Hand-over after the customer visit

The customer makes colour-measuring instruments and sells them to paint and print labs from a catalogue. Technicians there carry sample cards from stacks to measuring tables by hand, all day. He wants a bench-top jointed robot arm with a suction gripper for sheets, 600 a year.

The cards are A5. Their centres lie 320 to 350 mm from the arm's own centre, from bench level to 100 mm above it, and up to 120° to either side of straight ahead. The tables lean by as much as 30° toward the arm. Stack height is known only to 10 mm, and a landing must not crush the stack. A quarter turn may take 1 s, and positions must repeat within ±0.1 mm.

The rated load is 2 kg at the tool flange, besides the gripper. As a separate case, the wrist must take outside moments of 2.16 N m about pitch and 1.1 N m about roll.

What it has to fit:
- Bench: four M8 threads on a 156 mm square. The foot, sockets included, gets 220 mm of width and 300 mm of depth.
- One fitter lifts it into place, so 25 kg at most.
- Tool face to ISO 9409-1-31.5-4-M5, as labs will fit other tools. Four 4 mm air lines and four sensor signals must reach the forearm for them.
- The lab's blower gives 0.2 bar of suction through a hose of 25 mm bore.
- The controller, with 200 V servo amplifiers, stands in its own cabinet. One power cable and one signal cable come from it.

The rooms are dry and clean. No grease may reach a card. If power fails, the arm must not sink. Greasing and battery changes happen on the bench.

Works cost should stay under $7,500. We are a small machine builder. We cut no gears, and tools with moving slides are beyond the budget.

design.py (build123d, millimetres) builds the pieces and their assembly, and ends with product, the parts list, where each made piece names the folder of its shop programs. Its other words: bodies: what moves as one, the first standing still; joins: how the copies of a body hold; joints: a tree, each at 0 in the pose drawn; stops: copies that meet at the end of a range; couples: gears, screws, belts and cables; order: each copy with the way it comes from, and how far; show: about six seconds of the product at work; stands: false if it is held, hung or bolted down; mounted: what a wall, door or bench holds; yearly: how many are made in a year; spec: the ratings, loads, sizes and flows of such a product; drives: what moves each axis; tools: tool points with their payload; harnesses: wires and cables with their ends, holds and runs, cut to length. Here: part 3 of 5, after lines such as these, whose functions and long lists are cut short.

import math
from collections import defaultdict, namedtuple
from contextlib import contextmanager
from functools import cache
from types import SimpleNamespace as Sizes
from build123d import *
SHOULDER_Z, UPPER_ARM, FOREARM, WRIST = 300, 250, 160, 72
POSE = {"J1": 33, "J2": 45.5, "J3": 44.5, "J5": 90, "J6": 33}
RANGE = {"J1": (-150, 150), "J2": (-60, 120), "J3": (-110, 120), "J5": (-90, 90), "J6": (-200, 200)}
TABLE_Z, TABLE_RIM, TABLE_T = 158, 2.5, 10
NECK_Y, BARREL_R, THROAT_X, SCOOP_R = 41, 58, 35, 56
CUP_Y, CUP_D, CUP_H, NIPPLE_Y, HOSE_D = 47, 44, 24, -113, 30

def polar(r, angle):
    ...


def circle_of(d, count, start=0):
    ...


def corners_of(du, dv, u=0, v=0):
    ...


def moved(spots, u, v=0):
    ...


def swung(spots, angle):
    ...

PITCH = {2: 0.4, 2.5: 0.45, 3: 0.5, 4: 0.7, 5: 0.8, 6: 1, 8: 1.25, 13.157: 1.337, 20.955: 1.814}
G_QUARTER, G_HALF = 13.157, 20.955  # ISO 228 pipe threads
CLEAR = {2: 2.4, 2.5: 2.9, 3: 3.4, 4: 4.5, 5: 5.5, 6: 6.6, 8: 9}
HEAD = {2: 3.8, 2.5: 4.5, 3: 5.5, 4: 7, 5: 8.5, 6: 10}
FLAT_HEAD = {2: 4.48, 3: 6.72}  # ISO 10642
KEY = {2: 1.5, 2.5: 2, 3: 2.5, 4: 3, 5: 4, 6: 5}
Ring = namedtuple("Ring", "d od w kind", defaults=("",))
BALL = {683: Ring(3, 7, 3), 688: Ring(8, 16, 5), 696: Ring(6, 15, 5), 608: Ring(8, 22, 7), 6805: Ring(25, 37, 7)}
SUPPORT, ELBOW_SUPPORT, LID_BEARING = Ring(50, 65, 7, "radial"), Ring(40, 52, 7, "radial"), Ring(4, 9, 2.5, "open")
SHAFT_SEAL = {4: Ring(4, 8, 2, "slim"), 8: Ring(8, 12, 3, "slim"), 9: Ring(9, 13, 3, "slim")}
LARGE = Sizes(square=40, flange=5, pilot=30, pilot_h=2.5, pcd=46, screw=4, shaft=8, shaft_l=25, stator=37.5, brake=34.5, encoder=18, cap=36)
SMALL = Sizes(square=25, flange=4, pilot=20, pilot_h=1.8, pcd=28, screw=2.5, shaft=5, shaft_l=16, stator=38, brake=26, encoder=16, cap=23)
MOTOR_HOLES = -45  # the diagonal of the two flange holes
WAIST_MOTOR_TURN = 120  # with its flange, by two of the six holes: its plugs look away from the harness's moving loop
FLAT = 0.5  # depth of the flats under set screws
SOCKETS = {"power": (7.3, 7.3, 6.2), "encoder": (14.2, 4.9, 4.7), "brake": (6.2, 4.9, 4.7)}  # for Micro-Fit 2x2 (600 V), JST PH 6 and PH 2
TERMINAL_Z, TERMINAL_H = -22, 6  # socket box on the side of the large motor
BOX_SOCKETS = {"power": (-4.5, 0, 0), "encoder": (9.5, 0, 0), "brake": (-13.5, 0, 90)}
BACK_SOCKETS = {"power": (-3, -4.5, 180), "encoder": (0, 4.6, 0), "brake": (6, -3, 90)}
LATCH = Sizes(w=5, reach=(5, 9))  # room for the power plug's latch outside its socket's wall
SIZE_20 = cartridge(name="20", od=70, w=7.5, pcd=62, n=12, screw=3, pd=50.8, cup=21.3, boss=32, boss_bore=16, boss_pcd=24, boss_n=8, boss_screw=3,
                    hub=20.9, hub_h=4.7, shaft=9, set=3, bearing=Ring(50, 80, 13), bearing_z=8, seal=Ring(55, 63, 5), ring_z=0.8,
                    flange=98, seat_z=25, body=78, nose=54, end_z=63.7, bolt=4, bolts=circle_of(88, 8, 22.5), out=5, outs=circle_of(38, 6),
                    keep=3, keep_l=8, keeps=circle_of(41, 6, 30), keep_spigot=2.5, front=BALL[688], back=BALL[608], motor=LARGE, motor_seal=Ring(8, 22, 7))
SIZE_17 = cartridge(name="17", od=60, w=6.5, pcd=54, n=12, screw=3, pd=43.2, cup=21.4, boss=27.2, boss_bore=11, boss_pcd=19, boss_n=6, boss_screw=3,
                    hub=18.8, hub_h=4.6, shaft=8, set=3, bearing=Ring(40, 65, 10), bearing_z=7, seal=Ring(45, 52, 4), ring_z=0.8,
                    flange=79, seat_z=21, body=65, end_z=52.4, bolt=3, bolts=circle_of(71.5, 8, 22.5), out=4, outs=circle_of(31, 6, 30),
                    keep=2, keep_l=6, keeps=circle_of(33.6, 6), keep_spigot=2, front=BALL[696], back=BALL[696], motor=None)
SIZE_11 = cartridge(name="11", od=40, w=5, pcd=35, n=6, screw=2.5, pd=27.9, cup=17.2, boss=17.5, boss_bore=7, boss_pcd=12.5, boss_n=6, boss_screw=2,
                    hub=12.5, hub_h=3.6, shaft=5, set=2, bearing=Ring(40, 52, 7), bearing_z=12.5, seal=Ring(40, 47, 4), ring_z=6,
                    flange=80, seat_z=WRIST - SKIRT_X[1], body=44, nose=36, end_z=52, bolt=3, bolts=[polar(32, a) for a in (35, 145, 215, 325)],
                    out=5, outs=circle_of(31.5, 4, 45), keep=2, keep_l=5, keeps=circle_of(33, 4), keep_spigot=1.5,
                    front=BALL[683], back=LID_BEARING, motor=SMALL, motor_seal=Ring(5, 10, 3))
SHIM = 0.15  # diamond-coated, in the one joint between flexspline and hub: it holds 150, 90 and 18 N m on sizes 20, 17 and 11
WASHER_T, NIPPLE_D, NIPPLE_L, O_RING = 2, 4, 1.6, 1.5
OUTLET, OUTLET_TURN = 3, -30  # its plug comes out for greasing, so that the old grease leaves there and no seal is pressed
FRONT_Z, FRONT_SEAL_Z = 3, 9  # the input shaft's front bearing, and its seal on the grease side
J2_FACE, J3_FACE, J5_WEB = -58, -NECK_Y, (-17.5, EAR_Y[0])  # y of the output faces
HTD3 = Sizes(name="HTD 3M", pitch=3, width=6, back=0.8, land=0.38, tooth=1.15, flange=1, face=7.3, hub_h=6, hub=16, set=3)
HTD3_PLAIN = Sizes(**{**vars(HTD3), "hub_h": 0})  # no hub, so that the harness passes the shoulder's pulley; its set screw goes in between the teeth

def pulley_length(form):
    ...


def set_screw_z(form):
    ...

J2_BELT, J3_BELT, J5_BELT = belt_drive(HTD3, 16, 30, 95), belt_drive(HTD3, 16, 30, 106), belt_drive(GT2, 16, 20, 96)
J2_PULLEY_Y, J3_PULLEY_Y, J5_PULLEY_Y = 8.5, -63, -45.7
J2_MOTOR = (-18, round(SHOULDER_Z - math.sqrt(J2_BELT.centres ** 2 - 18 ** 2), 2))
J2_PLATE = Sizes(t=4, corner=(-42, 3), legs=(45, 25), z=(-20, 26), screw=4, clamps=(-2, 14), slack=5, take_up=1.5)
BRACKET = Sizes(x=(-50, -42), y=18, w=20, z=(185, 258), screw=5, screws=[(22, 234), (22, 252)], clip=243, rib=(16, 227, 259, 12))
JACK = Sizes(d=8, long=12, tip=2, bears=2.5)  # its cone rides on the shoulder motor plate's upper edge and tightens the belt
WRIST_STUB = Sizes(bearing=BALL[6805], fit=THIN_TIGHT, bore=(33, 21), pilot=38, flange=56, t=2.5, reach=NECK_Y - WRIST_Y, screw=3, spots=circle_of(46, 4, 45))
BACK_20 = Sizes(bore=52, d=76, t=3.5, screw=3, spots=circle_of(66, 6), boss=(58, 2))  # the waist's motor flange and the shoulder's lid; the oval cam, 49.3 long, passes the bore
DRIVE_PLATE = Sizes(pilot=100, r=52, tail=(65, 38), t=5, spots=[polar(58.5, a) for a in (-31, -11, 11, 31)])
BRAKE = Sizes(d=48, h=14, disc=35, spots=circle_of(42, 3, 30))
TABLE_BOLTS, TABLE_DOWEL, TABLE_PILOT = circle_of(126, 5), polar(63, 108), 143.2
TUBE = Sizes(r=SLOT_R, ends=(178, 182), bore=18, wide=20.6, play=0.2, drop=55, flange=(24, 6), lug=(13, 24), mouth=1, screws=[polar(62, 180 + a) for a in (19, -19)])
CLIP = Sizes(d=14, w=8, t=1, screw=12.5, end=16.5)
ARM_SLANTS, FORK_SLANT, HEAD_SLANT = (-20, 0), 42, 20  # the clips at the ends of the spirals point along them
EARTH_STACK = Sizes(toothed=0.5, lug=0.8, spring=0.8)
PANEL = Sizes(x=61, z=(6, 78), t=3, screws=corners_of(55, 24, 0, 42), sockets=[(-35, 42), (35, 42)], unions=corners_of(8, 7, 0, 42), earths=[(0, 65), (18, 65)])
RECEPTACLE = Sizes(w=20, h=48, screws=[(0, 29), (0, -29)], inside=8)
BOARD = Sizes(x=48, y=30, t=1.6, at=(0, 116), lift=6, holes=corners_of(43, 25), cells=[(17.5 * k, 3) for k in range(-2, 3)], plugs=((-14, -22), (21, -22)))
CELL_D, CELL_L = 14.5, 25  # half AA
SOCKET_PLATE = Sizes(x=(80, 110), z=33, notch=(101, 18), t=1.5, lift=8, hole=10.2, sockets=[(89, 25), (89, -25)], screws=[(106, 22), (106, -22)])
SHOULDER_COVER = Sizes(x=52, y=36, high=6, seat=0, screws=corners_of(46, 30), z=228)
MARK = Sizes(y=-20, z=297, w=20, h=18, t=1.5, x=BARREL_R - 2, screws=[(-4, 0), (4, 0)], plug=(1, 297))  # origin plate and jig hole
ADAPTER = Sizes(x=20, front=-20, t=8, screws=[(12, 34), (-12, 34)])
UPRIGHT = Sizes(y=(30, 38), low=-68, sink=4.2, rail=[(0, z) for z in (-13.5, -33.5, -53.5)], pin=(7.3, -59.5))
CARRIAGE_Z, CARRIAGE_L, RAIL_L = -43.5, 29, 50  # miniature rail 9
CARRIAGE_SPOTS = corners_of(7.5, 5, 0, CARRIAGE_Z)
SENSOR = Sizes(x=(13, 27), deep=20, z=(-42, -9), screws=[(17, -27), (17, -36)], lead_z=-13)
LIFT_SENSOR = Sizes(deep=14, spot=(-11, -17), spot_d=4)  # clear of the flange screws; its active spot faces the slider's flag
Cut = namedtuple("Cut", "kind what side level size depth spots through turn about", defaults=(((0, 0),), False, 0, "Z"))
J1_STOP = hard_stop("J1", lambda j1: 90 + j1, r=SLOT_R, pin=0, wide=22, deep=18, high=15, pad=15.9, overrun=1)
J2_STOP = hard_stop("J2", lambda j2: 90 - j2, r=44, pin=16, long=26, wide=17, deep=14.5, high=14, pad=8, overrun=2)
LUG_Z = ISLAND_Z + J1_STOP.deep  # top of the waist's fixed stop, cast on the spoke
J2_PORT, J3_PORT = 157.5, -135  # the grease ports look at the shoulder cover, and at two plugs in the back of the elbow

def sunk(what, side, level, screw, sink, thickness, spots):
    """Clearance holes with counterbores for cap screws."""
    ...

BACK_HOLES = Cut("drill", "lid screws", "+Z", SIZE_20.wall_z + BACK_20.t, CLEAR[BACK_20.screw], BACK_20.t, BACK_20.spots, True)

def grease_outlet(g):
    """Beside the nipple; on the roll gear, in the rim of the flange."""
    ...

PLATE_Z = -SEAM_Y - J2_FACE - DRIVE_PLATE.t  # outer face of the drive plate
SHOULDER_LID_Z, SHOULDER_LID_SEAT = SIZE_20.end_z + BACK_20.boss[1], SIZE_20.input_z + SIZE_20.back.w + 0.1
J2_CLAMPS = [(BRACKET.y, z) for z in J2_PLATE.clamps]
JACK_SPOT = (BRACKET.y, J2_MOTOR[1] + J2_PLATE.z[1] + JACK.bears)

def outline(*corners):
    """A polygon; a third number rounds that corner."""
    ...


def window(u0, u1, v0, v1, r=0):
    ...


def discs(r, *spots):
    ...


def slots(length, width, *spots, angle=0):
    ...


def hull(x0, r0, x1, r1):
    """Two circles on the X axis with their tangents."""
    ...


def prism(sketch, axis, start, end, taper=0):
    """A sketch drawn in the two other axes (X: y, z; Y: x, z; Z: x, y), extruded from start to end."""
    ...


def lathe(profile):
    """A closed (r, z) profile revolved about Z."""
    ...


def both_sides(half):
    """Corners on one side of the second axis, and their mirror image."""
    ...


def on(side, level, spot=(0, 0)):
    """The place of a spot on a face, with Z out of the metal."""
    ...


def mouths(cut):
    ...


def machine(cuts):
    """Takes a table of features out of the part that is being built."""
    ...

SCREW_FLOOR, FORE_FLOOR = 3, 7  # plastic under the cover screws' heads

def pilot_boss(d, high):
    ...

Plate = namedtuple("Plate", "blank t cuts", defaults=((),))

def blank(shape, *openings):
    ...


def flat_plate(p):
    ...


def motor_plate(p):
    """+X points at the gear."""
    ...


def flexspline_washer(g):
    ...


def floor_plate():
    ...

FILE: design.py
def connector_plate():
    u, v = RECEPTACLE.w / 2 + 0.3, RECEPTACLE.h / 2 + 0.3
    return Plate(blank(window(-PANEL.x, PANEL.x, *PANEL.z, 4), discs(CLEAR[4] / 2, *PANEL.screws), discs(4.2, *PANEL.unions),
                       *[window(x - u, x + u, z - v, z + v, 1) for x, z in PANEL.sockets]), PANEL.t,
                 [Cut("tap", "receptacle screws", "+Z", PANEL.t, 3, PANEL.t, [p for spot in PANEL.sockets for p in moved(RECEPTACLE.screws, *spot)], True),
                  Cut("tap", "earth screws", "+Z", PANEL.t, 4, PANEL.t, PANEL.earths, True)])


def socket_plate():
    p = SOCKET_PLATE
    (rear, front), (x, z) = p.x, p.notch
    half = [(front, p.z, 3), (rear, p.z, 3), (rear, z, 2), (x, z, 2)]
    return Plate(blank(outline(*half, *[(u, -v, r) for u, v, r in half[::-1]]), discs(p.hole / 2, *p.sockets), discs(CLEAR[3] / 2, *p.screws)), p.t)


def origin_plate():
    return Plate(blank(window(-MARK.w / 2, MARK.w / 2, -MARK.h / 2, MARK.h / 2, 2.5), discs(CLEAR[2] / 2, *MARK.screws)), MARK.t)


def make_motor_plate(p):
    return flat_plate(motor_plate(p))


def make_flexspline_washer(g):
    return flat_plate(flexspline_washer(g))


def make_floor_plate():
    return flat_plate(floor_plate())


def make_connector_plate():
    return flat_plate(connector_plate())


def make_socket_plate():
    return flat_plate(socket_plate())


def make_origin_plate():
    return flat_plate(origin_plate())


def make_battery_board():
    return flat_plate(Plate(blank(window(-BOARD.x, BOARD.x, -BOARD.y, BOARD.y), discs(1.6, *BOARD.holes)), BOARD.t))


# ======== Bent strips: the foot lies on z = 0, and X points away from the joint's axis, from the upright's outer face

def carrier_seat(c):
    """The place of the clip's screw, with X from the clip's loop toward it."""
    if c.head:
        return Pos(c.clip, 0, c.high) * Rot(0, 0, 180 - HEAD_SLANT)
    return Pos(0, 0, c.t) * Rot(0, -c.lean, 0) * on("+X", 0, (0, c.clip - c.t))


def post_seat(c):
    """The place of the tie post, with X along the harness."""
    high, _, slant = c.post
    return Pos(0, 0, c.t) * Rot(0, -c.lean, 0) * Pos(-c.t, 0, high - c.t) * Rot(0, -90, 0) * Rot(0, 0, slant)


def make_carrier(c):
    t, rise = c.t, c.high - c.t
    top = [(0, rise, t), (c.head, rise), (c.head, c.high), (-t, c.high, 2 * t)] if c.head else moved(swung([(0, rise), (-t, rise)], c.lean), 0, t)
    heel = -t * math.tan(math.radians(45 - c.lean / 2))
    with BuildPart() as strip:
        add(prism(outline((heel, 0, 2 * t), (c.foot, 0), (c.foot, t), (0, t, t), *top), "Y", -c.w / 2, c.w / 2))
        machine([Cut("drill", "foot screws", "+Z", t, CLEAR[3], t, c.screws, True)])
        with Locations(carrier_seat(c)):
            Hole(1.5, t)
        with Locations(post_seat(c)):
            Hole(CLEAR[3] / 2, t)
    return strip.part


# ======== Stop buffers: nitrile rubber of 90 Shore A

def make_stop_buffer(stop):
    """Fills the round end of a groove. Its +X side is hollowed for the pin, or flat for the waist's lug."""
    with BuildPart() as buffer:
        with BuildSketch() as section:
            Circle(stop.wide / 2 - 0.05)
            if stop.pin:
                with Locations((stop.pad, 0)):
                    Circle(stop.pin / 2, mode=Mode.SUBTRACT)
            else:
                with Locations((stop.r * math.sin(math.radians(stop.face)), 0)):
                    Rectangle(stop.wide, stop.wide, align=(Align.MIN, Align.CENTER), mode=Mode.SUBTRACT)
            fillet(section.vertices().filter_by(lambda v: abs(v.Y) > 1), 0.5)
        extrude(amount=stop.high)
    return buffer.part


# ======== Bought pieces: fasteners

def hexagon(across_flats, start, end):
    with BuildSketch() as sketch:
        RegularPolygon(across_flats / 2, 6, major_radius=False)
    return prism(sketch.sketch, "Z", start, end)


def tube(d, od, start, end):
    return lathe([(d / 2, start), (od / 2, start), (od / 2, end), (d / 2, end)])


def unit(*solids, less=()):
    with BuildPart() as part:
        add(list(solids))
        if less:
            add(list(less), mode=Mode.SUBTRACT)
    return part.part


def shank(d, length):
    return [(d / 2, 0), (d / 2, 0.12 * d - length), (0.38 * d, -length), (0, -length)]


def make_cap_screw(d, length):
    r = HEAD[d] / 2
    return unit(lathe([(0, d), (r - 0.08 * d, d), (r, 0.9 * d), (r, 0), *shank(d, length)]), less=[hexagon(KEY[d], 0.45 * d, d)])


def make_button_screw(d, length):
    r, high = 0.95 * d, 0.55 * d
    return unit(lathe([(0, high), (0.6 * r, high, 0.8 * d), (r, 0.2 * high), (r, 0), *shank(d, length)]), less=[hexagon(0.5 * d + 0.5, 0.3 * high, high)])


def make_flat_screw(d, length):
    r = FLAT_HEAD[d] / 2
    return unit(lathe([(0, 0), (r, 0), (d / 2, d / 2 - r), *shank(d, length)[1:]]), less=[hexagon(0.65 * d, -0.4 * d, 0)])


def make_set_screw(d, length):
    return unit(lathe([(0, 0), *shank(d, length)]), less=[hexagon(d / 2, -0.4 * length, 0)])


def make_jack_screw():
    cone = (JACK.d - JACK.tip) / 2
    return unit(lathe([(0, 0), (JACK.d / 2, 0), (JACK.d / 2, cone - JACK.long), (JACK.tip / 2, -JACK.long), (0, -JACK.long)]), less=[hexagon(JACK.d / 2, -4, 0)])


def make_nut(high):
    return unit(hexagon(7, 0, high), less=[tube(0, 4, 0, high)])


PLAIN_WASHER = {3: Ring(3.2, 7, 0.5), 4: Ring(4.3, 9, 0.8)}


def make_washer(d):
    size = PLAIN_WASHER[d]
    return tube(size.d, size.od, 0, size.w)


def make_toothed_washer(d):  # drawn pressed flat
    with BuildPart() as washer:
        with BuildSketch():
            Circle(d)
            Circle(PLAIN_WASHER[d].d / 2, mode=Mode.SUBTRACT)
            with PolarLocations(d, 8):
                Rectangle(d / 2, d / 4, mode=Mode.SUBTRACT)
        extrude(amount=EARTH_STACK.toothed)
    return washer.part


def make_earth_screw(d, length):
    """With its captive spring washer and plain washer; z = 0 is the face that lies on the ring terminal."""
    plain = PLAIN_WASHER[d]
    return unit(tube(0, plain.od, 0, plain.w), tube(0, 1.75 * d, plain.w, plain.w + EARTH_STACK.spring), Pos(0, 0, plain.w + EARTH_STACK.spring) * make_button_screw(d, length))


def make_dowel(d, length):
    return lathe([(0, 0), (0.4 * d, 0), (d / 2, 0.1 * d), (d / 2, length - 0.1 * d), (0.4 * d, length), (0, length)])


STUD = 5


def make_standoff(length):
    return unit(hexagon(5.5, 0, length), tube(0, 3, -STUD, 0), less=[tube(0, 3, length - min(7, length - 1), length)])


# ======== Bought pieces: bearings, seals and gears

def make_bearing(size, ring):
    """One ring of a ball bearing; balls and seals belong to the outer. A floating outer ring is guided by its balls in the inner ring's groove."""
    r, ro, w = size.d / 2, size.od / 2, size.w
    split, land, c = r + 0.32 * (ro - r), ro - 0.3 * (ro - r), 0.2 if size.d > 5 else 0.1
    groove = [(split, 0.25 * w), (split - 0.8, w / 2, 2), (split, 0.75 * w)] * (size.kind == "radial")
    if ring == "inner":
        return lathe([(r, c), (r + c, 0), (split, 0), *groove, (split, w), (r + c, w), (r, w - c)])
    return lathe([(split + 0.1, 0.3), (land, 0.3), (land, 0), (ro - c, 0), (ro, c), (ro, w - c), (ro - c, w), (land, w), (land, w - 0.3), (split + 0.1, w - 0.3),
                  *[(x + 0.1, *rest) for x, *rest in groove[::-1]]])


ROLLERS = {SIZE_20.bearing: (64.3, 4.9), SIZE_17.bearing: (52, 3.8)}  # circle and diameter


def make_crossed_roller(size, ring):
    """One ring; the row of rollers is a ridge on the inner."""
    circle, roller = ROLLERS[size]
    r, ro, w, p, h, mid, c = size.d / 2, size.od / 2, size.w, circle / 2, 0.707 * roller, size.w / 2, 0.05 * size.w
    if ring == "inner":
        half = [(r, c), (r + c, 0), (p - 0.25, 0), (p - 0.25, mid - h), (p, mid - h), (p + h, mid)]
    else:
        half = [(ro - 0.4, 0.48 * w), (ro, 0.48 * w), (ro, c), (ro - c, 0), (p + 0.25, 0), (p + 0.25, mid - h), (p + 0.25 + h, mid)]
    return lathe([*half, *[(x, w - z) for x, z in half[-2::-1]]])


def make_lip_seal(size):  # drawn as fitted; free, its jacket is larger and its lip smaller
    r, ro, w = size.d / 2, size.od / 2, size.w
    t = (ro - r) / 3
    return lathe([(r + t, 0), (ro - 0.3, 0), (ro, 0.3), (ro, w - 0.3), (ro - 0.3, w), (ro - t, w), (ro - t, 0.3 * w), (r + 1.3 * t, 0.3 * w), (r + t, 0.9 * w), (r, 0.8 * w), (r, 0.65 * w)])


def make_o_ring(bore):
    with BuildPart() as ring:
        Torus((bore + O_RING) / 2, O_RING / 2)
    return ring.part


def make_grease_nipple():
    return lathe([(0, -0.7), (0.6, -0.7), (1.4, 0), (NIPPLE_D / 2 + 0.015, 0), (NIPPLE_D / 2 + 0.015, -NIPPLE_L), (0, -NIPPLE_L)])


PLUG_L = 2.5


def make_screw_plug():
    return unit(hexagon(4.5, 0, 2), lathe([(0, 0), *shank(OUTLET, PLUG_L)]))


def make_circular_spline(g):
    r, c = g.od / 2 - 0.005, 0.01 * g.od
    return unit(lathe([(0.501 * g.pd, 0), (r - c, 0), (r, c), (r, g.w - c), (r - c, g.w), (0.501 * g.pd, g.w)]),
                less=[prism(discs(CLEAR[g.screw] / 2, *g.spline_spots), "Z", 0, g.w)])


def make_flexspline(g):
    r, t, b, bore = 0.4965 * g.pd, 0.012 * g.pd, g.boss / 2, g.boss_bore / 2
    cup = [(bore, 0), (b, 0), (b, t / 2), (r - 4 * t, t / 2), (r - t / 2, 4 * t), (r - t / 2, g.cup - t), (r, g.cup), (r, g.cup + g.w),
           (r - 1.5 * t, g.cup + g.w), (r - 1.5 * t, 4.5 * t), (r - 4.5 * t, 1.5 * t), (b, 1.5 * t), (b, g.boss_t), (bore, g.boss_t), (bore, 0.3)]
    return unit(lathe([(bore + 0.3, 0), *cup[1:]]), less=[prism(discs(CLEAR[g.boss_screw] / 2, *g.boss_spots), "Z", 0, g.boss_t)])


def make_friction_shim(g):
    return prism(blank(discs(g.boss / 2), discs(g.boss_bore / 2 + 0.1), discs(CLEAR[g.boss_screw] / 2, *g.boss_spots)), "Z", -SHIM, 0)


def make_wave_generator(g, bore):  # the cam is oval by a tooth's height
    """Cam with its thin ball bearing, bored for its shaft; the hub points into the cup."""
    race, ball, top = 0.41 * g.pd, 0.028 * g.pd, g.w - 0.3
    profile = [(bore / 2 + 0.3, -g.hub_h), (g.hub / 2, -g.hub_h), (g.hub / 2, 0), (0.475 * g.pd, 0), (0.475 * g.pd, top), (race + ball, top), (race + ball, top - 1),
               (race - ball, top - 1), (race - ball, top), (bore / 2 + 0.01, top), (bore / 2 + 0.01, 0.3 - g.hub_h)]
    return unit(lathe(profile), less=[prism(discs(g.set / 2, (0, -g.hub_h / 2)), "X", 0, g.hub)])


def make_pulley(form, teeth, bore, flanged=False):
    r, top = teeth * form.pitch / (2 * math.pi) - form.land, 2 * form.flange + form.face
    with BuildPart() as pulley:
        with BuildSketch():
            Circle(r)
            with PolarLocations(r + 0.33 * form.pitch - form.tooth - 0.1, teeth):
                Circle(0.33 * form.pitch, mode=Mode.SUBTRACT)
        extrude(amount=top)
        if flanged:
            add([tube(0, 2 * r + form.pitch + 0.6, z, z + form.flange) for z in (0, top - form.flange)])
        if form.hub_h:
            add(tube(0, form.hub, top, top + form.hub_h))
        Hole(bore / 2 + 0.01)
        add(prism(discs(form.set / 2, (0, set_screw_z(form))), "X", 0, form.hub), mode=Mode.SUBTRACT)
    return pulley.part


def make_belt(b):
    """Round the motor's pulley at the origin and the gear's pulley on +X; the teeth in mesh lie hidden in the grooves."""
    form, lean = b.form, math.asin((b.r2 - b.r1) / b.centres)
    half, low = form.pitch / 3, -form.land - form.tooth
    tooth = outline((-half, 0), (-half / 2, low), (half / 2, low), (half, 0))
    with BuildPart() as belt:
        with BuildSketch(Plane.XY.offset(-form.width / 2)):
            with Locations(Rot(0, 0, math.degrees(lean)) * Pos(b.centres * math.cos(lean) / 2, b.r1)):
                with GridLocations(form.pitch, 0, int(b.centres / form.pitch) - 3, 1):
                    add(tooth)
            mirror(about=Plane.XZ)
            add(blank(hull(0, b.r1 + form.back, b.centres, b.r2 + form.back), hull(0, b.r1 - form.land, b.centres, b.r2 - form.land)))
        extrude(amount=form.width)
    return belt.part


# ======== Bought pieces: servo motors and brake

def motor_section(m):
    half, relief = m.square / 2, polar(m.pcd / 2, 45)[0] - HEAD[m.screw] / 2 - 0.4
    return blank(window(-half, half, -half, half), *[window(u - half, u + half, v - half, v + half, m.screw) for u, v in corners_of(relief + half, relief + half)])


def socket_pockets(places):
    return [places[kind] * prism(window(-u / 2, u / 2, -v / 2, v / 2), "Z", -deep, 0) for kind, (u, v, deep) in SOCKETS.items() if kind in places]


def motor_sockets(m, braked):
    """Mouths of the sockets for phases and earth, encoder and brake: on the large motor's stator, on the small motor's encoder."""
    if m is LARGE:
        face, spots = Plane((m.square / 2 + TERMINAL_H, 0, TERMINAL_Z), (0, 1, 0), (1, 0, 0)).location, BOX_SOCKETS
    else:
        face, spots = on("-Z", -m.encoder), BACK_SOCKETS
    return {kind: face * Pos(u, v) * Rot(0, 0, turn) for kind, (u, v, turn) in spots.items() if braked or kind != "brake"}


def make_stator(m, braked=False):
    half = m.square / 2
    with BuildPart() as stator:
        add(prism(blank(window(-half, half, -half, half, 2), discs(CLEAR[m.screw] / 2, *circle_of(m.pcd, 2, MOTOR_HOLES))), "Z", -m.flange, 0))
        add(prism(motor_section(m), "Z", -m.stator, -m.flange))
        add(pilot_boss(m.pilot - 0.02, m.pilot_h))
        if m is LARGE:
            add(prism(window(-11.5, 11.5, TERMINAL_Z - 5, TERMINAL_Z + 5), "X", half - 1, half + 0.2))
            add(prism(window(-17, 17, TERMINAL_Z - 5, TERMINAL_Z + 5, 1), "X", half + 0.2, half + TERMINAL_H))
            add(socket_pockets(motor_sockets(m, braked)), mode=Mode.SUBTRACT)
        add([tube(0, half + 0.6, 4 - m.stator, -m.flange - 2), tube(0, m.shaft + 0.1, -m.stator, m.pilot_h)], mode=Mode.SUBTRACT)
    return stator.part


def make_rotor(m):
    flat = prism(window(m.shaft / 2 - FLAT, m.shaft, -m.shaft, m.shaft), "Z", 0.55 * m.shaft_l, m.shaft_l)
    return unit(Pos(0, 0, 0.5 - m.stator) * pilot_boss(m.shaft, m.stator + m.shaft_l - 0.5), tube(0, m.square / 2, 4.1 - m.stator, -m.flange - 2.1), less=[flat])


def make_motor_brake(m):
    return unit(prism(motor_section(m), "Z", -m.brake, 0), less=[tube(0, m.shaft + 1, -m.brake, 0), tube(0, 0.7 * m.square, -4, 0)])


def make_encoder(m, braked=False):
    with BuildPart() as encoder:
        add(lathe([(0, 0), (m.cap / 2, 0), (m.cap / 2, -m.encoder, 2 if m is LARGE else 0.5), (0, -m.encoder)]))
        add(tube(0, m.cap - 6, -6, 0), mode=Mode.SUBTRACT)
        if m is SMALL:
            sockets = motor_sockets(m, braked)
            add(socket_pockets(sockets), mode=Mode.SUBTRACT)
            add(sockets["power"] * prism(window(-LATCH.w / 2, LATCH.w / 2, *LATCH.reach), "Z", -SOCKETS["power"][2], 0), mode=Mode.SUBTRACT)
    return encoder.part


BRAKE_MOUTH = Plane((-BRAKE.d / 2 - 4.5, 0, BRAKE.h / 2), (0, 1, 0), (-1, 0, 0)).location


def make_brake_body():
    return unit(pilot_boss(BRAKE.d, BRAKE.h), BRAKE_MOUTH * prism(window(-4.5, 4.5, -4, 4, 1), "Z", -7, 0),
                less=[tube(0, 13.2, 0, BRAKE.h), tube(0, BRAKE.disc + 1, 1.9, 4.6), prism(discs(CLEAR[3] / 2, *BRAKE.spots), "Z", 0, BRAKE.h), *socket_pockets({"brake": BRAKE_MOUTH})])


def make_brake_disc():
    bore = blank(discs(4.02), window(4.02 - FLAT, 5, -5, 5))
    return unit(tube(0, 13, 1, 10), tube(0, BRAKE.disc, 2, 4.5), less=[prism(bore, "Z", 0, BRAKE.h)])


# ======== Bought pieces: electrics and air

def make_clip(c):
    r, t = c.d / 2, c.t
    with BuildPart() as clip:
        add(prism(discs(r + t, (0, r + t)), "Y", -c.w / 2, c.w / 2))
        add(prism(outline((0, -c.w / 2), (c.end, -c.w / 2, 3), (c.end, c.w / 2, 3), (0, c.w / 2)), "Z", 0, 2 * t))
        add([prism(discs(r, (0, r + t)), "Y", -c.w, c.w), prism(discs(1.7, (c.screw, 0)), "Z", 0, 2 * t)], mode=Mode.SUBTRACT)
    return clip.part


TIE_MOUNT_H = 3.6


def make_tie_mount():
    return unit(prism(window(-5, 5, -5, 5, 1), "Z", 0, 0.8), prism(window(-3.5, 3.5, -1.5, 1.5), "Z", 0, TIE_MOUNT_H), less=[prism(window(-2, 2, 0.8, TIE_MOUNT_H - 1), "Y", -5, 5)])


def make_tie_post(c):
    """Its split arrowhead snaps into the carrier, and the tie goes through the eye at its top."""
    high = c.post[1]
    with BuildPart() as post:
        with BuildSketch(Plane.XZ):
            Polygon((0, high), (0, -c.t - 2.5), (1, -c.t - 2.5), (2.1, -c.t - 0.1), (1.6, -c.t - 0.1), (1.6, 0), (3, 0), (3, high), align=None)
        revolve(axis=Axis.Z)
        add([prism(window(-1.5, 1.5, high - 2.6, high - 1.2), "Y", -4, 4), prism(window(-0.6, 0.6, -c.t - 3, 0), "Y", -3, 3)], mode=Mode.SUBTRACT)
    return post.part


def make_receptacle(ways, headers):
    """Panel receptacle for a machine cable, with the harness's headers behind it."""
    u, v, back = RECEPTACLE.w / 2, RECEPTACLE.h / 2, -PANEL.t - RECEPTACLE.inside
    with BuildPart() as receptacle:
        add(prism(blank(window(-u - 3, u + 3, -v - 9, v + 9, 3), discs(1.7, *RECEPTACLE.screws)), "Z", 0, 2))
        add(prism(window(-u, u, -v, v, 2), "Z", back, 14))
        add(prism(window(2 - u, u - 2, 2 - v, v - 2, 1), "Z", 4, 14), mode=Mode.SUBTRACT)
        add([prism(window(x - w / 2, x + w / 2, y - length / 2, y + length / 2), "Z", back, back + deep) for x, y, w, length, deep in headers], mode=Mode.SUBTRACT)
        with Locations((0, 0, 7)), GridLocations(4.5, 120 / ways, 3, ways // 3):
            Box(1, 1, 6)
    return receptacle.part


UNION_IN, FITTING_H = 12, 14


def make_bulkhead_union():
    return unit(hexagon(10, 0, 4), tube(0, 8, -PANEL.t - UNION_IN, 11), less=[tube(0, 4.1, -PANEL.t - UNION_IN, -3), tube(0, 4.1, 0, 11), tube(0, 2.5, -3, 0)])


def make_bulkhead_nut():
    return unit(hexagon(10, 0, 3), less=[tube(0, 8, 0, 3)])


def make_air_fitting():
    return unit(pilot_boss(8.2, FITTING_H), tube(0, 5, -3.5, 0), less=[tube(0, 4.1, 3, FITTING_H), hexagon(2.5, -3.5, 3)])


def make_cell():
    return unit(tube(0, CELL_D, -CELL_L / 2, CELL_L / 2 - 1), tube(0, 5, CELL_L / 2 - 1, CELL_L / 2))


CELL_Z = 1.5 + CELL_D / 2


def make_cell_holder():
    """The wall at +Y lets only the cell's plus button reach its contact."""
    return unit(prism(window(-8.3, 8.3, -16, 16, 1), "Z", 0, CELL_Z + 2.6),
                less=[prism(discs(CELL_D / 2, (0, CELL_Z)), "Y", -CELL_L / 2, CELL_L / 2 - 0.8), prism(slots(12, 6, (0, CELL_Z + 3), angle=90), "Y", 0, CELL_L / 2)])


M8_SOCKET = Sizes(thread=10, pitch=0.75, face=8, tail=7, cups=3, flange=13, mate=8, core=5.4, deep=7, nut=(12, 2.5), pins=corners_of(1.24, 1.24))  # IEC 61076-2-104


def make_hand_socket():
    """Rear-mounted; z = 0 is the back of its plate."""
    s = M8_SOCKET
    return unit(pilot_boss(s.thread, s.face), tube(0, s.flange, -2, 0), tube(0, s.thread, -s.tail, 0), prism(discs(0.7, *s.pins), "Z", -s.tail - s.cups, 0),
                less=[tube(s.core, s.mate, s.face - s.deep, s.face), prism(discs(0.5, *s.pins), "Z", s.face - s.deep, s.face)])


def make_socket_nut():
    flats, high = M8_SOCKET.nut
    return unit(hexagon(flats, 0, high), less=[tube(0, M8_SOCKET.thread, 0, high)])


def make_hole_plug():
    return lathe([(0, 1.2), (5.5, 1.2, 0.8), (5.5, 0), (4, 0), (4, -2), (4.3, -2), (3.9, -3.5), (2.8, -3.5), (2.8, 0), (0, 0)])


# ======== Bought pieces: gripper

CUP_STUD, BARB_H, BARB_HEX, CUFF_TOP = 8, 42, 11, 47


def make_suction_cup():
    lip = CUP_D / 2
    return lathe([(4, CUP_STUD), (G_QUARTER / 2, CUP_STUD), (G_QUARTER / 2, 0), (11.5, 0), (10.5, 8 - CUP_H, 1.5), (lip, 0.8 - CUP_H), (lip, -CUP_H),
                  (lip - 1.5, -CUP_H), (9, 5 - CUP_H), (4, 5 - CUP_H)])


def make_hose_nipple():
    barbs = [p for z in range(BARB_HEX + 7, BARB_H, 8) for p in ((11.5, z), (12.5, z))]
    return unit(hexagon(26, 0, BARB_HEX), tube(0, G_HALF, -9, 0), lathe([(0, BARB_HEX), (11.5, BARB_HEX), *barbs, (11.5, BARB_H), (0, BARB_H)]),
                less=[tube(0, 17, -9, BARB_HEX - 1.5), tube(0, 17, BARB_HEX, BARB_H), prism(discs(2.4, *circle_of(11.4, 6)), "Z", 0, BARB_HEX)])


def make_hose_cuff():
    root, top = HOSE_D / 2 - 0.8, CUFF_TOP
    ribs = [(root + 0.8 * (k % 2), z, 2) for k, z in enumerate(range(BARB_HEX + 3, top, 3), 1)]
    return lathe([(12.2, BARB_HEX), (root, BARB_HEX), *ribs, (root, top), (12.2, top)])


def make_port_plug():
    return unit(tube(0, G_QUARTER, -8, 0), less=[hexagon(6, -5, 0)])


def make_rail():
    """On the upright's face, from the adapter down."""
    section = both_sides([(4.5, 0), (4.5, -3.5), (3.7, -4.3), (4.5, -5.1), (4.5, -6.5)])
    return unit(prism(outline(*section), "Z", -ADAPTER.t - 0.5 - RAIL_L, -ADAPTER.t - 0.5), less=[prism(discs(2, *UPRIGHT.rail), "Y", -5, 0)])


def make_carriage():
    track = both_sides([(4.55, 0), (4.55, -3.52), (3.77, -4.3), (4.55, -5.08), (4.55, -6.7)])
    low, high = CARRIAGE_Z - CARRIAGE_L / 2, CARRIAGE_Z + CARRIAGE_L / 2
    return unit(prism(blank(window(-10, 10, -10, -2, 0.5), outline(*track)), "Z", low, high), less=[prism(discs(1.5, *CARRIAGE_SPOTS), "Y", -10, -7)])


def make_sensor(hand):
    """Its mounting face is y = 0; the left one looks at the slider, the right one, behind the upright, at the sheet."""
    spots, deep = [(hand * x, z) for x, z in SENSOR.screws], SENSOR.deep if hand > 0 else LIFT_SENSOR.deep
    with BuildPart() as sensor:
        add(prism(window(hand * SENSOR.x[0], hand * SENSOR.x[1], *SENSOR.z), "Y", 0, hand * deep))
        fillet(sensor.edges(), 1)
        machine(sunk("screws", "+Y" if hand > 0 else "-Y", hand * deep, 3, 6, deep, spots))
        if hand < 0:
            machine([Cut("recess", "active spot", "+X", -SENSOR.x[0], LIFT_SENSOR.spot_d - 0.2, 0.2, [LIFT_SENSOR.spot])])
    return sensor.part



BASE = Location()
TURRET = Rot(0, 0, POSE["J1"] - 90)
NECK = TURRET * Pos(0, 0, SHOULDER_Z)
ARM = NECK * Rot(0, POSE["J2"] - 90, 0)
FORE = ARM * Pos(UPPER_ARM, 0, 0) * Rot(0, POSE["J3"], 0)
HAND = FORE * Pos(FOREARM, 0, 0) * Rot(0, POSE["J5"], 0)
ROLL = HAND * on("-X", WRIST)
TOOL = ROLL * Rot(0, 0, 90 - POSE["J6"])
TABLE = TURRET * Pos(0, 0, TABLE_Z)
UP, DOWN, FLIP = (0, 0, 1), (0, 0, -1), Rot(180, 0, 0)
TO_BELTS, TO_CABLES = (0, -1, 0), (0, 1, 0)
ALONG, BACK = (1, 0, 0), (-1, 0, 0)


def point(frame, *xyz):
    return [round(v, 3) + 0 for v in (frame * Pos(*(xyz or (0, 0, 0)))).position]


def way(frame, xyz=UP):
    return [round(v, 6) + 0 for v in (frame * Pos(*xyz)).position - frame.position]


def up(frame, z):
    return frame * Pos(0, 0, z)


# ======== Parts list

PAINT, PLASTIC, GREY_PVC, BRONZED = "#dcdcd2 paint", "#dcdcd2 plastic", "#454b5c plastic", "#5c4a36 blackened steel"
PIECES, PLACES, BODIES, JOINS, ORDER = {}, defaultdict(list), defaultdict(list), [], []
BENCH = [ORDER]  # the list of steps that is being written
JOINTS, COUPLES, DRIVES, MOTOR_ENDS = [], [], [], {}


def made(name, material, finish):
    PIECES[name] = {"folder": name.lower().replace(" ", "_"), "material": material, "finish": finish}
    return name


def casting(name):
    return made(name, "aluminium A356", PAINT)


def steel(name, finish="blackened steel"):
    return made(name, "steel C45", finish)


def aluminium(name):
    return made(name, "aluminium 6061-T6", "aluminium")


def sheet(name, finish="zinc steel"):
    return made(name, "steel DC01", finish)


def standard(name, code):
    PIECES[name] = {"bought": code}
    return name


def bought(name, sold_as, material, finish, grams, *threads, **more):
    PIECES[name] = {"bought": sold_as, "material": material, "finish": finish, "grams": grams, **({"threads": list(threads)} if threads else {}), **more}
    return name


def thread(d, start, end, male=False, pitch=None):
    return {"male": male, "d": d, "pitch": pitch or PITCH[d], "from": list(start), "to": list(end)}


# ======== Fitting: each call places copies, gives them to a body and adds their step to the order
# The gears' screws are class 12.9. They and all set screws go in with thread locker, which also seals the tapped holes of the grease rooms.
# A bearing ring's screws are drawn crosswise to 2.4 N m (M4), 1.2 N m (M3) or, on the roll gear, 0.6 N m; lids and rings lie on liquid gasket.
# The screws of the retainers and of the wrist's clamp ring are drawn crosswise to only 0.5 N m (M3) or 0.15 N m (M2), so that these thin rings keep their gap.
# Pipe threads and the plugs of air ports and grease outlets go in with thread sealant. All ball bearings are sealed (2RS) but the open one.

def place(piece, body, at):
    PLACES[piece].append(at)
    BODIES[body].append(f"{piece}-{len(PLACES[piece])}")
    return BODIES[body][-1]


def step(names, comes_from, travel=80):
    BENCH[-1].append({"put": names, "from": comes_from, "travel": travel} if BENCH[-1] else {"put": names})
    return names


def fit(piece, body, at, side=UP, travel=80, **joined):
    """One copy, brought in from a side of its own frame; press=, glue= and the like name what it is joined to."""
    name, = step([place(piece, body, at)], way(at, side), travel)
    JOINS.extend([name, other, how] for how, other in joined.items())
    return name


def fit_all(piece, body, frame, side, level, spots, travel=30):
    return step([place(piece, body, frame * on(side, level, spot)) for spot in spots], way(frame * on(side, level)), travel)


def screws(d, length, body, frame, side, level, spots, button=False):
    piece = standard(f"{'Button' if button else 'Cap'} screw M{d}x{length}", f"{'ISO7380' if button else 'ISO4762'} M{d}x{length}")
    return fit_all(piece, body, frame, side, level, spots, length + 4)


def flat_screws(d, length, *where):
    return fit_all(standard(f"Flat screw M{d}x{length}", f"ISO10642 M{d}x{length}"), *where, length + 4)


def set_screw(d, length, body, frame, shaft, z):
    return fit(standard(f"Set screw M{d}x{length}", f"ISO4026 M{d}x{length}"), body, frame * on("+X", shaft / 2 - FLAT + length, (0, z)), travel=40)


def dowel(d, length, body, at, **joined):
    return fit(standard(f"Dowel {d}x{length}", f"ISO2338 {d}x{length}"), body, at, UP, length + 10, **joined)


@contextmanager
def group(name, comes_from, travel=120):
    """What is fitted inside is built aside, and then goes in as one."""
    BENCH.append([])
    yield
    ORDER.append({"group": name, "steps": BENCH.pop()})
    step(["@" + name], comes_from, travel)


def bearing(size, at, side, outer, inner):
    """Both rings in one step; outer and inner are (body, the copy that the ring is pressed to, or None)."""
    names, number = [], {ring: number for number, ring in BALL.items()}.get(size)
    for ring, (body, seat), share in (("outer", outer, 0.58), ("inner", inner, 0.42)):
        if number:
            piece = standard(f"Bearing {number} {ring} ring", f"BEARING {number}")
        else:
            title, sold_as, grams = OTHER_BEARINGS[size]
            piece = bought(f"{title} {ring} ring", sold_as, "bearing steel", "ground steel", round(share * grams, 1))
        names.append(place(piece, body, at))
        if seat:
            JOINS.append([names[-1], seat, "press"])
    return step(names, way(at, side))


OTHER_BEARINGS = {SIZE_20.bearing: ("Crossed roller 50", "crossed roller bearing 50 x 80 x 13, split outer ring, 20.9 kN", 270),
                  SIZE_17.bearing: ("Crossed roller 40", "crossed roller bearing 40 x 65 x 10, split outer ring, 10.6 kN", 160),
                  SIZE_11.bearing: ("Wrist bearing", "thin section bearing 40 x 52 x 7, four-point, sealed, 3.4 kN", 33),
                  SUPPORT: ("Support bearing", "thin section bearing 50 x 65 x 7, radial, clearance C3, 6.1 kN", 52),
                  ELBOW_SUPPORT: ("Elbow support bearing", "thin section bearing 40 x 52 x 7, radial, clearance C3, 3.4 kN", 33),
                  LID_BEARING: ("Lid bearing", "miniature ball bearing 4 x 9 x 2.5, open, 0.5 kN", 0.7)}
GEAR_SETS = {"20": (40, 130, 56, 84), "17": (24, 75, 30, 45), "11": (5, 24, 9, 17)}  # rated N m; grams of the three parts


def gear_part(g, ratio, part, *tapped):
    rated, *grams = GEAR_SETS[g.name]
    return bought(f"{part} {g.name} i{ratio}", f"strain wave reducer, cup set {g.name} with inward hub, {ratio} to 1, {rated} N m", "alloy steel", "bright steel",
                  grams[("Circular spline", "Flexspline", "Wave generator").index(part)], *tapped)


def lip_seal(size, body, at, into, side=UP):
    """Its lip and open side look along +Z of its place: the grease lies there."""
    piece = bought(f"Lip seal {size.d} {size.kind}".strip(), "radial shaft seal {} x {} x {}, NBR".format(*size), "rubber NBR", "black rubber", round(size.od * size.w / 40, 1))
    return fit(piece, body, at, side, press=into)

def servo(axis, m, body, at, braked, turn=0):
    """A motor with its rotor on a hinge of its own; gives the stator and the rotor."""
    watts, torque, grams = (50, 0.16, (180, 55, 260, 35)) if m is LARGE else (15, 0.048, (90, 22, 100, 14))
    title = f"{'Brake servo' if braked else 'Servo'} {watts} W"
    sold_as = f"AC servo motor {watts} W, {torque} N m, 3000 rpm (4500 at most), {m.square} square, phases on Micro-Fit, absolute encoder" + ", 24 V spring brake on its own JST PH" * braked
    encoder_at = up(at, -m.stator - m.brake * braked)
    parts = [("stator", body, at, "aluminium", "black paint"), ("rotor", f"{axis} rotor", at * Rot(0, 0, turn), "steel", "bright steel"),
             ("brake", body, up(at, -m.stator), "steel", "grey steel"), ("encoder", body, encoder_at, "PBT", "#8c1d18 plastic")]
    names = step([place(bought(f"{title} {part}", sold_as, material, finish, weight), on_body, where)
                  for (part, on_body, where, material, finish), weight in zip(parts, grams) if braked or part != "brake"], way(at, DOWN))
    MOTOR_ENDS[axis] = {kind: (names[0], at * mouth) if m is LARGE else (names[-1], encoder_at * mouth) for kind, mouth in motor_sockets(m, braked).items()}
    return names[:2]


def hinge(name, on_body, moves, frame, axis=UP):
    limits = {"range": [limit - POSE[name] for limit in RANGE[name]]} if name in RANGE else {}
    JOINTS.append({"name": name, "type": "hinge", "on": on_body, "moves": moves, "at": point(frame), "axis": way(frame, axis), **limits})


def pulley(form, teeth, bore, body, at, flanged=False):
    z, flanges = set_screw_z(form), "two flanges" if flanged else "no flanges"
    name = fit(bought(f"Pulley {form.name} {teeth} teeth bore {bore}", f"timing pulley {form.name}, {teeth} teeth, {form.width} mm belt, {flanges}, bore {bore}", "aluminium 6061", "aluminium",
                      round((teeth * form.pitch) ** 2 * (pulley_length(form) - form.hub_h / 2) / 5500, 1), thread(form.set, (bore / 2, 0, z), (form.hub / 2, 0, z))), body, at, travel=30)
    set_screw(form.set, form.set + 1, body, at, bore, z)
    return name


def belt(axis, b, body, motor_pulley, gear_pulley):
    first, second = (PLACES[name.rpartition("-")[0]][int(name.rpartition("-")[2]) - 1] for name in (motor_pulley, gear_pulley))
    middle = Plane(point(first, 0, 0, b.form.flange + b.form.face / 2), second.position - first.position, way(first)).location
    name = place(bought(f"{axis} belt", f"timing belt {b.form.name}, {b.form.width} wide, endless, {b.teeth * b.form.pitch} long, {b.teeth} teeth", "rubber", "black rubber",
                        round(b.teeth * b.form.pitch ** 2 * b.form.width / 1400, 1), flexible=True), body, middle)
    BENCH[-1].append({"put": [name], "in_place": "wound"})  # endless: hooked round the small pulley, and slid onto the large one while the motor is slack
    COUPLES.append({"follows": f"{axis} rotor", "drive": f"{axis} input", "between": [motor_pulley, gear_pulley], "belt": name})


def wave_generator(g, ratio, body, frame, side, on_motor=False):
    bore = g.motor.shaft if on_motor else g.shaft
    tapped = thread(g.set, (bore / 2, 0, -g.hub_h / 2), (g.hub / 2, 0, -g.hub_h / 2))
    name = fit(gear_part(g, ratio, "Wave generator", tapped), body, up(frame, g.spline_z), side)
    set_screw(g.set, 2 * g.set, body, frame, bore, g.set_z)
    return name


def flexspline(g, ratio, body, frame):
    fit(bought(f"Friction shim {g.name}", f"diamond-coated friction shim {g.boss_bore} x {g.boss} x {SHIM}", "steel", "nickel", round(g.boss ** 2 / 1600, 1)), body, up(frame, g.boss_z))
    return fit(gear_part(g, ratio, "Flexspline"), body, up(frame, g.boss_z))


def input_unit(axis, g, ratio, body, frame, travel=120, press=None):
    """An input shaft takes its cam and its back bearing at the bench, pressed by the inner ring; gives the shaft and the cam.
    Where it is pressed into the front bearing, that inner ring stands on a sleeve in the hub's mouth, so that no force crosses the balls."""
    with group(f"{axis} input shaft", way(frame), travel):
        shaft = fit(steel(f"{axis} input shaft"), f"{axis} input", frame)
        cam = wave_generator(g, ratio, f"{axis} input", frame, UP)
        bearing(g.back, up(frame, g.input_z), UP, (body, None), (f"{axis} input", shaft))
    if press:
        JOINS.append([shaft, press, "press"])
    return shaft, cam


def gear_cartridge(axis, g, ratio, body, frame, output_body, output, belted, motor_turn=0):
    """Case and ring gear on one link, hub and flexspline on the other. The flexspline goes in round, and is seen to lie evenly in the ring gear.
    The cam comes last, from the back and turning, on an input shaft or on the motor."""
    c, outward, finish = Sizes(), way(frame, DOWN), BRONZED if g is SIZE_11 else "blackened steel"
    case = fit(steel(f"Gear case {g.name}", finish), body, frame)
    fit(NIPPLE, body, frame * on("+X", g.body / 2 - 0.2, (0, g.port_z)), travel=10, press=case)
    c.ring = fit(gear_part(g, ratio, "Circular spline"), body, up(frame, g.spline_z), UP if g is SIZE_11 else DOWN)
    if g is not SIZE_11:
        screws(g.screw, 12 if g is SIZE_20 else 10, body, frame, "-Z", g.spline_z, g.spline_spots)
    fit(standard("Grease outlet plug", f"ISO4026 M{OUTLET}x3"), body, up(frame * mouths(grease_outlet(g))[0], -0.1), travel=10)
    with group(f"{axis} output", outward):
        c.hub = fit(steel("Tool flange" if g is SIZE_11 else f"Output hub {g.name}"), output_body, output)
        if belted:  # the bare hub stands with its flexspline face on a ring anvil, and the punch bears on the outer ring
            lip_seal(SHAFT_SEAL[g.shaft], output_body, up(frame, FRONT_SEAL_Z), c.hub, DOWN)
            _, c.front = bearing(g.front, up(frame, FRONT_Z), DOWN, (output_body, c.hub), (f"{axis} input", None))
        bearing(g.bearing, up(frame, g.bearing_z), UP, (body, None), (output_body, c.hub))
        fit(steel(f"Retainer {g.name}"), output_body, output)
        screws(g.keep, g.keep_l, output_body, output, "+Z", g.retainer_z - g.keep - 0.1, g.keeps)
        c.cup = flexspline(g, ratio, output_body, output)
        fit(sheet(f"Flexspline washer {g.name}"), output_body, up(output, g.boss_z + g.boss_t))
        screws(g.boss_screw, 4 * g.boss_screw, output_body, output, "+Z", g.boss_z + g.boss_t + WASHER_T, g.boss_spots)
    with group(f"{axis} bearing ring", outward):
        ring = fit(steel(f"Bearing ring {g.name}", finish), body, frame)
        lip_seal(g.seal, body, up(frame, g.ring_z + 1), ring)
    if g is SIZE_20:
        fit(standard(f"O-ring {BACK_20.bore}", f"ORING {BACK_20.bore}x{O_RING}"), body, up(frame, g.wall_z - 0.4 * O_RING))
    if not belted:
        m, seat = g.motor, frame * Rot(0, 0, -motor_turn)
        with group(f"{axis} motor", way(frame)):
            flange = fit(steel(f"Motor flange {g.name}"), body, seat)
            lip_seal(g.motor_seal, body, up(frame, g.input_z + g.motor_seal.w) * FLIP, flange)
            c.motor = servo(axis, m, body, up(frame, g.end_z) * FLIP * Rot(0, 0, motor_turn), m is LARGE, -motor_turn)
            screws(m.screw, 10 if m is LARGE else 8, body, seat, "+Z", g.end_z + m.flange, circle_of(m.pcd, 2, -MOTOR_HOLES))
            c.cam = wave_generator(g, ratio, f"{axis} rotor", frame, DOWN, on_motor=True)
        if g is SIZE_11:
            screws(g.screw, 16, body, frame, "+Z", g.wall_z, g.spline_spots)
        else:
            screws(BACK_20.screw, 8, body, frame, "+Z", BACK_HOLES.level, BACK_20.spots)
    return c


def drive(axis, gear, ratio, motor, rated, peak, speed, belted=True):
    """A negative ratio: the cup is the output and turns against the cam. A positive one: the ring gear is the output.
    Torques are the motor's times gear and belt at 70%; the peak is three times that, or the gear's limit if lower."""
    COUPLES.insert(0, {"follows": f"{axis} {'input' if belted else 'rotor'}", "drive": axis, "ratio": ratio, "between": [gear.cam, gear.cup if ratio < 0 else gear.ring], "unit": True})
    DRIVES.append({"joint": axis, "by": motor, "rated": rated, "peak": peak, "speed": speed, "brake": axis != "J6"})


def stop_buffers(stop, body, face, link):
    """Face: the groove's mouth, with x and y as in the table of features and Z along the joint's axis."""
    piece, names, side = made(f"{stop.joint} stop buffer", "rubber NBR", "black rubber"), [], DOWN if stop.pin else UP
    for end, inward in zip(stop.ends, (1, -1)):
        at = Pos(*polar(stop.r, end), stop.deep - stop.high if stop.pin else -stop.deep) * Rot(0, 0, end + inward * (90 + stop.face))
        names.append(place(piece, body, face * at))
    JOINS.extend([name, link, "glue"] for name in step(names, way(face, side), 30))


def stub(s, title, body, frame, y, x, stop, pin_side, link, carried):
    """The stop pin through a fork's cheek, and the hollow stub shaft with its bearing; the stub's flange keeps the pin in."""
    pin = standard(f"Stop pin {stop.pin}x{stop.long}", f"ISO2338 {stop.pin}x{stop.long}")
    fit(pin, body, frame * on("+Y", y - 0.1 - stop.long, (x + pin_side * stop.r, 0)), UP, stop.long + 15, press=link)
    at = frame * on("-Y", y, (x, 0))
    with group(f"{stop.joint} stub", way(frame, TO_CABLES), 60):
        shaft = fit(steel(title), body, at)
        bearing(s.bearing, up(at, s.reach), UP, (carried, None), (body, shaft))
    if s is WRIST_STUB:
        flat_screws(s.screw, 10, body, frame, "+Y", y + s.t, moved(s.spots, x))
    else:
        screws(s.screw, 12, body, frame, "+Y", y + s.t, moved(s.spots, x), button=True)


def clip(body, at, c=CLIP, screw=8):
    """A P-clip; gives the hold that it makes for the harness."""
    piece = bought("Harness clip" if c is CLIP else "Lead clip", f"nylon P-clip {c.d} mm, {c.w} wide, M3, black", "pa6", "black plastic", round(c.end / 22, 1), flexible=True)
    name = fit(piece, body, at, travel=40)
    screws(3, screw, body, at, "+Z", 2 * c.t, [(c.screw, 0)], button=True)
    return {"by": name, "at": point(at, 0, 0, c.d / 2 + c.t), "along": way(at, (0, 1, 0))}


def face_clip(body, frame, origin, screw_side, normal, c=CLIP):
    return clip(body, frame * Plane(origin, screw_side, normal).location, c)


def carrier_clip(body, at, strip_sizes, c=CLIP):
    return clip(body, at * carrier_seat(strip_sizes) * Pos(-c.screw, 0, 0), c, 5)


def tie_post(body, at, c, strip, bundle):
    """Gives the hold that a tie on it makes for a bundle of that diameter. It is brought down the stub's mouth and pushed across."""
    seat, high = at * post_seat(c), c.post[1]
    name = place(bought(f"Tie post {high}", f"snap-in stand-off cable tie mount, {high} high, heat-stabilised nylon", "pa6", "black plastic", round(high / 30, 1)), body, seat)
    ORDER.append({"put": [name], "path": [way(seat, (0, 0, c.t + 3)), way(at, (0, 0, 50))]})
    JOINS.append([name, strip, "snap"])
    return {"tie": name, "at": point(seat, 0, 0, high + bundle / 2), "along": way(seat, ALONG)}


def carrier(title, c, body, frame, y, bundle):
    """Gives the strip's place and its tie. The wrist's comes from the cap's side: its head goes up through the stub, and its foot back onto the ear."""
    at = frame * on("+Y", y) * Rot(0, 0, -c.angle) * Pos(c.r, 0, 0)
    if c.head:
        strip = place(sheet(title), body, at)
        ORDER.append({"put": [strip], "path": [way(at, (-c.head, 0, 0)), way(at, (0, 0, -c.high)), way(frame, (-70, 0, 0))]})
    else:
        strip = fit(sheet(title), body, at)
    screws(3, 8, body, at, *(("-Z", 0) if c.head else ("+Z", c.t)), c.screws, button=True)
    return at, tie_post(body, at, c, strip, bundle)


def earth_screw(d, length, body, frame, side, level, spot, out=UP):
    """On bare metal: a toothed washer, one ring terminal, and a screw with captive washers. Gives the terminal."""
    at, lug = frame * on(side, level, spot), EARTH_STACK.toothed
    fit(bought(f"Toothed washer M{d}", f"toothed lock washer M{d}, DIN 6797 A, zinc plated", "steel", "zinc steel", d / 40), body, at, travel=15)
    name = fit(bought(f"Earth screw M{d}x{length}", f"button head screw M{d} x {length} with captive spring washer and plain washer, zinc plated", "steel", "zinc steel",
                      round(d * d * (length + 10) / 160, 1), thread(d, (0, 0, 0), (0, 0, round(PLAIN_WASHER[d].w + EARTH_STACK.spring - length, 1)), True)),
               body, up(at, lug + EARTH_STACK.lug), travel=length + 4)
    return {"on": name, "by": f"ring M{d}", "at": point(up(at, lug)), "out": way(frame, out), "row": way(at)}


def standoffs(length, body, frame, level, spots):
    piece = bought(f"Standoff M3x{length}", f"male-female hexagon standoff M3 x {length} + {STUD}, 5.5 across flats, brass", "brass", "nickel", round(0.2 * length + 0.2, 1),
                   thread(3, (0, 0, 0), (0, 0, -STUD), True), thread(3, (0, 0, length), (0, 0, length - min(7, length - 1))))
    return fit_all(piece, body, frame, "+Z", level, spots)


def cover(title, sizes, body, at, floor=SCREW_FLOOR):
    fit(made(title, "ABS", PLASTIC), body, at, travel=50)
    screws(3, floor + 5, body, at, "+Z", sizes.seat + floor, sizes.screws, button=sizes is SHOULDER_COVER)


NIPPLE = bought("Grease nipple", "drive-in funnel grease nipple 4 mm, flush", "brass", "brass", 0.2)

# ---- Base and waist
base = fit(casting("Base"), "base", BASE)
WAIST = Pos(0, 0, TABLE_Z) * Rot(0, 0, 90) * FLIP
with group("waist gear", list(UP), 200):
    j1 = gear_cartridge("J1", SIZE_20, 100, "base", WAIST, "shoulder", TABLE * FLIP, belted=False, motor_turn=WAIST_MOTOR_TURN)
screws(4, 30, "base", WAIST, "-Z", SIZE_20.ring_z + 4.1, SIZE_20.bolts)
stop_buffers(J1_STOP, "base", up(BASE, LUG_Z), base)
hinge("J1", "base", "shoulder", TABLE)
hinge("J1 rotor", "base", "J1 rotor", up(TABLE, -SIZE_20.end_z))
drive("J1", j1, -100, j1.motor, 11, 33, 180, belted=False)

with group("turntable", list(UP)):
    table = fit(made("Turntable", "aluminium 6061-T6", "polished aluminium"), "shoulder", TABLE)
    fit(aluminium("Guide tube"), "shoulder", TABLE, DOWN)
    screws(4, 12, "shoulder", TABLE, "+Z", TABLE_T - 4, TUBE.screws)
    dowel(4, 16, "shoulder", TABLE * Pos(*TABLE_DOWEL, 0.5), press=table)
screws(5, 12, "shoulder", TABLE, "+Z", TABLE_T - 5.5, SIZE_20.outs)

# ---- Shoulder
with group("shoulder housing", list(UP), 200):
    shoulder = fit(casting("Shoulder"), "shoulder", TURRET)
    stop_buffers(J2_STOP, "shoulder", TURRET * on("-Y", NECK_Y, (0, SHOULDER_Z)), shoulder)
screws(6, 20, "shoulder", TABLE, "-Z", 0, TABLE_BOLTS)  # these stay shut in service: the arm parts from the base at the hub screws, under the shoulder motor
J2_SERVO = TURRET * on("+Y", J2_PLATE.corner[1], J2_MOTOR) * Rot(0, 0, 180)
with group("shoulder motor", None):
    fit(made("Shoulder motor plate", "mild steel S235", "zinc steel"), "shoulder", TURRET * Pos(*J2_PLATE.corner, J2_MOTOR[1]))
    j2_motor = servo("J2", LARGE, "shoulder", J2_SERVO, braked=False, turn=180)
    screws(4, 10, "shoulder", J2_SERVO, "-Z", -LARGE.flange, circle_of(LARGE.pcd, 2, MOTOR_HOLES))
    j2_small = pulley(HTD3, J2_BELT.small, LARGE.shaft, "J2 rotor", up(J2_SERVO, J2_PULLEY_Y - J2_PLATE.corner[1]) * Rot(0, 0, 180), flanged=True)
    fit(aluminium("Motor bracket"), "shoulder", TURRET, (-1, 0, 0))
    fit_all(standard("Washer M4", "ISO7089 M4"), "shoulder", TURRET, "-X", BRACKET.x[0], moved(J2_CLAMPS, 0, J2_MOTOR[1]))
    screws(J2_PLATE.screw, 14, "shoulder", TURRET, "-X", BRACKET.x[0] - PLAIN_WASHER[4].w, moved(J2_CLAMPS, 0, J2_MOTOR[1]))
# It goes in through the rear window, encoder first, is lowered, and swings onto the rib.
ORDER[-1] = {"put": ["@shoulder motor"], "turn": {"at": point(TURRET, -34, -6, 0), "axis": list(UP), "angle": 90},
             "path": [way(TURRET, move) for move in ((0, -3, 4), (0, 0, 9), (-9, 0, 0), (0, 1, 0), (-100, 0, 0))]}
screws(BRACKET.screw, 20, "shoulder", TURRET, "-X", BRACKET.x[0], BRACKET.screws)

# ---- Upper arm
upper_arm = fit(casting("Upper arm"), "upper arm", ARM, (1, 0, 0), 160)
J2_GEAR, J2_OUT = TURRET * on("+Y", J2_FACE, (0, SHOULDER_Z)) * Rot(0, 0, J2_PORT), ARM * on("+Y", J2_FACE)
with group("shoulder gear", way(ARM, TO_BELTS), 160):
    j2 = gear_cartridge("J2", SIZE_20, 160, "shoulder", J2_GEAR, "upper arm", J2_OUT, belted=True)
    _, j2.cam = input_unit("J2", SIZE_20, 160, "shoulder", J2_GEAR, press=j2.front)
    with group("shoulder gear lid", way(J2_GEAR), 40):
        shoulder_lid = fit(steel("Shoulder gear lid"), "shoulder", J2_GEAR)
        lip_seal(SHAFT_SEAL[8], "shoulder", up(J2_GEAR, SHOULDER_LID_Z - 1) * FLIP, shoulder_lid)
    screws(BACK_20.screw, 8, "shoulder", J2_GEAR, "+Z", BACK_HOLES.level, BACK_20.spots)
    j2_large = pulley(HTD3_PLAIN, J2_BELT.large, BALL[608].d, "J2 input", up(J2_GEAR, J2_PULLEY_Y - J2_FACE))
screws(4, 30, "shoulder", J2_GEAR, "-Z", SIZE_20.ring_z + 4.1, SIZE_20.bolts)
belt("J2", J2_BELT, "shoulder", j2_small, j2_large)
fit(bought("Jack screw", f"socket set screw with cone point M{JACK.d} x {JACK.long}, ISO 4027", "steel", "blackened steel", 2.7, thread(JACK.d, (0, 0, 0), (0, 0, 3 - JACK.long), True)),
    "shoulder", TURRET * on("-X", BRACKET.x[1] + JACK.bears - JACK.tip / 2 - JACK.long, JACK_SPOT), travel=40)
fit(aluminium("Shoulder drive plate"), "upper arm", J2_OUT, DOWN)
screws(5, 12, "upper arm", J2_OUT, "-Z", PLATE_Z + 5.5, SIZE_20.outs)
screws(5, 16, "upper arm", J2_OUT, "-Z", PLATE_Z, DRIVE_PLATE.spots)
J2_BRAKE, BRAKE_NAME = up(J2_OUT, PLATE_Z) * Rot(0, 180, 0), f"thin spring-applied brake 0.62 N m, 24 V, D-bore 8, {BRAKE.d} x {BRAKE.h}"
j2_brake, _ = step([place(bought("Shoulder brake body", BRAKE_NAME, "steel", "zinc steel", 140), "upper arm", J2_BRAKE),
                    place(bought("Shoulder brake disc", BRAKE_NAME, "steel", "grey steel", 16), "J2 input", up(J2_GEAR, PLATE_Z) * FLIP)], way(J2_BRAKE))
screws(3, 20, "upper arm", J2_OUT, "-Z", PLATE_Z - BRAKE.h, BRAKE.spots)
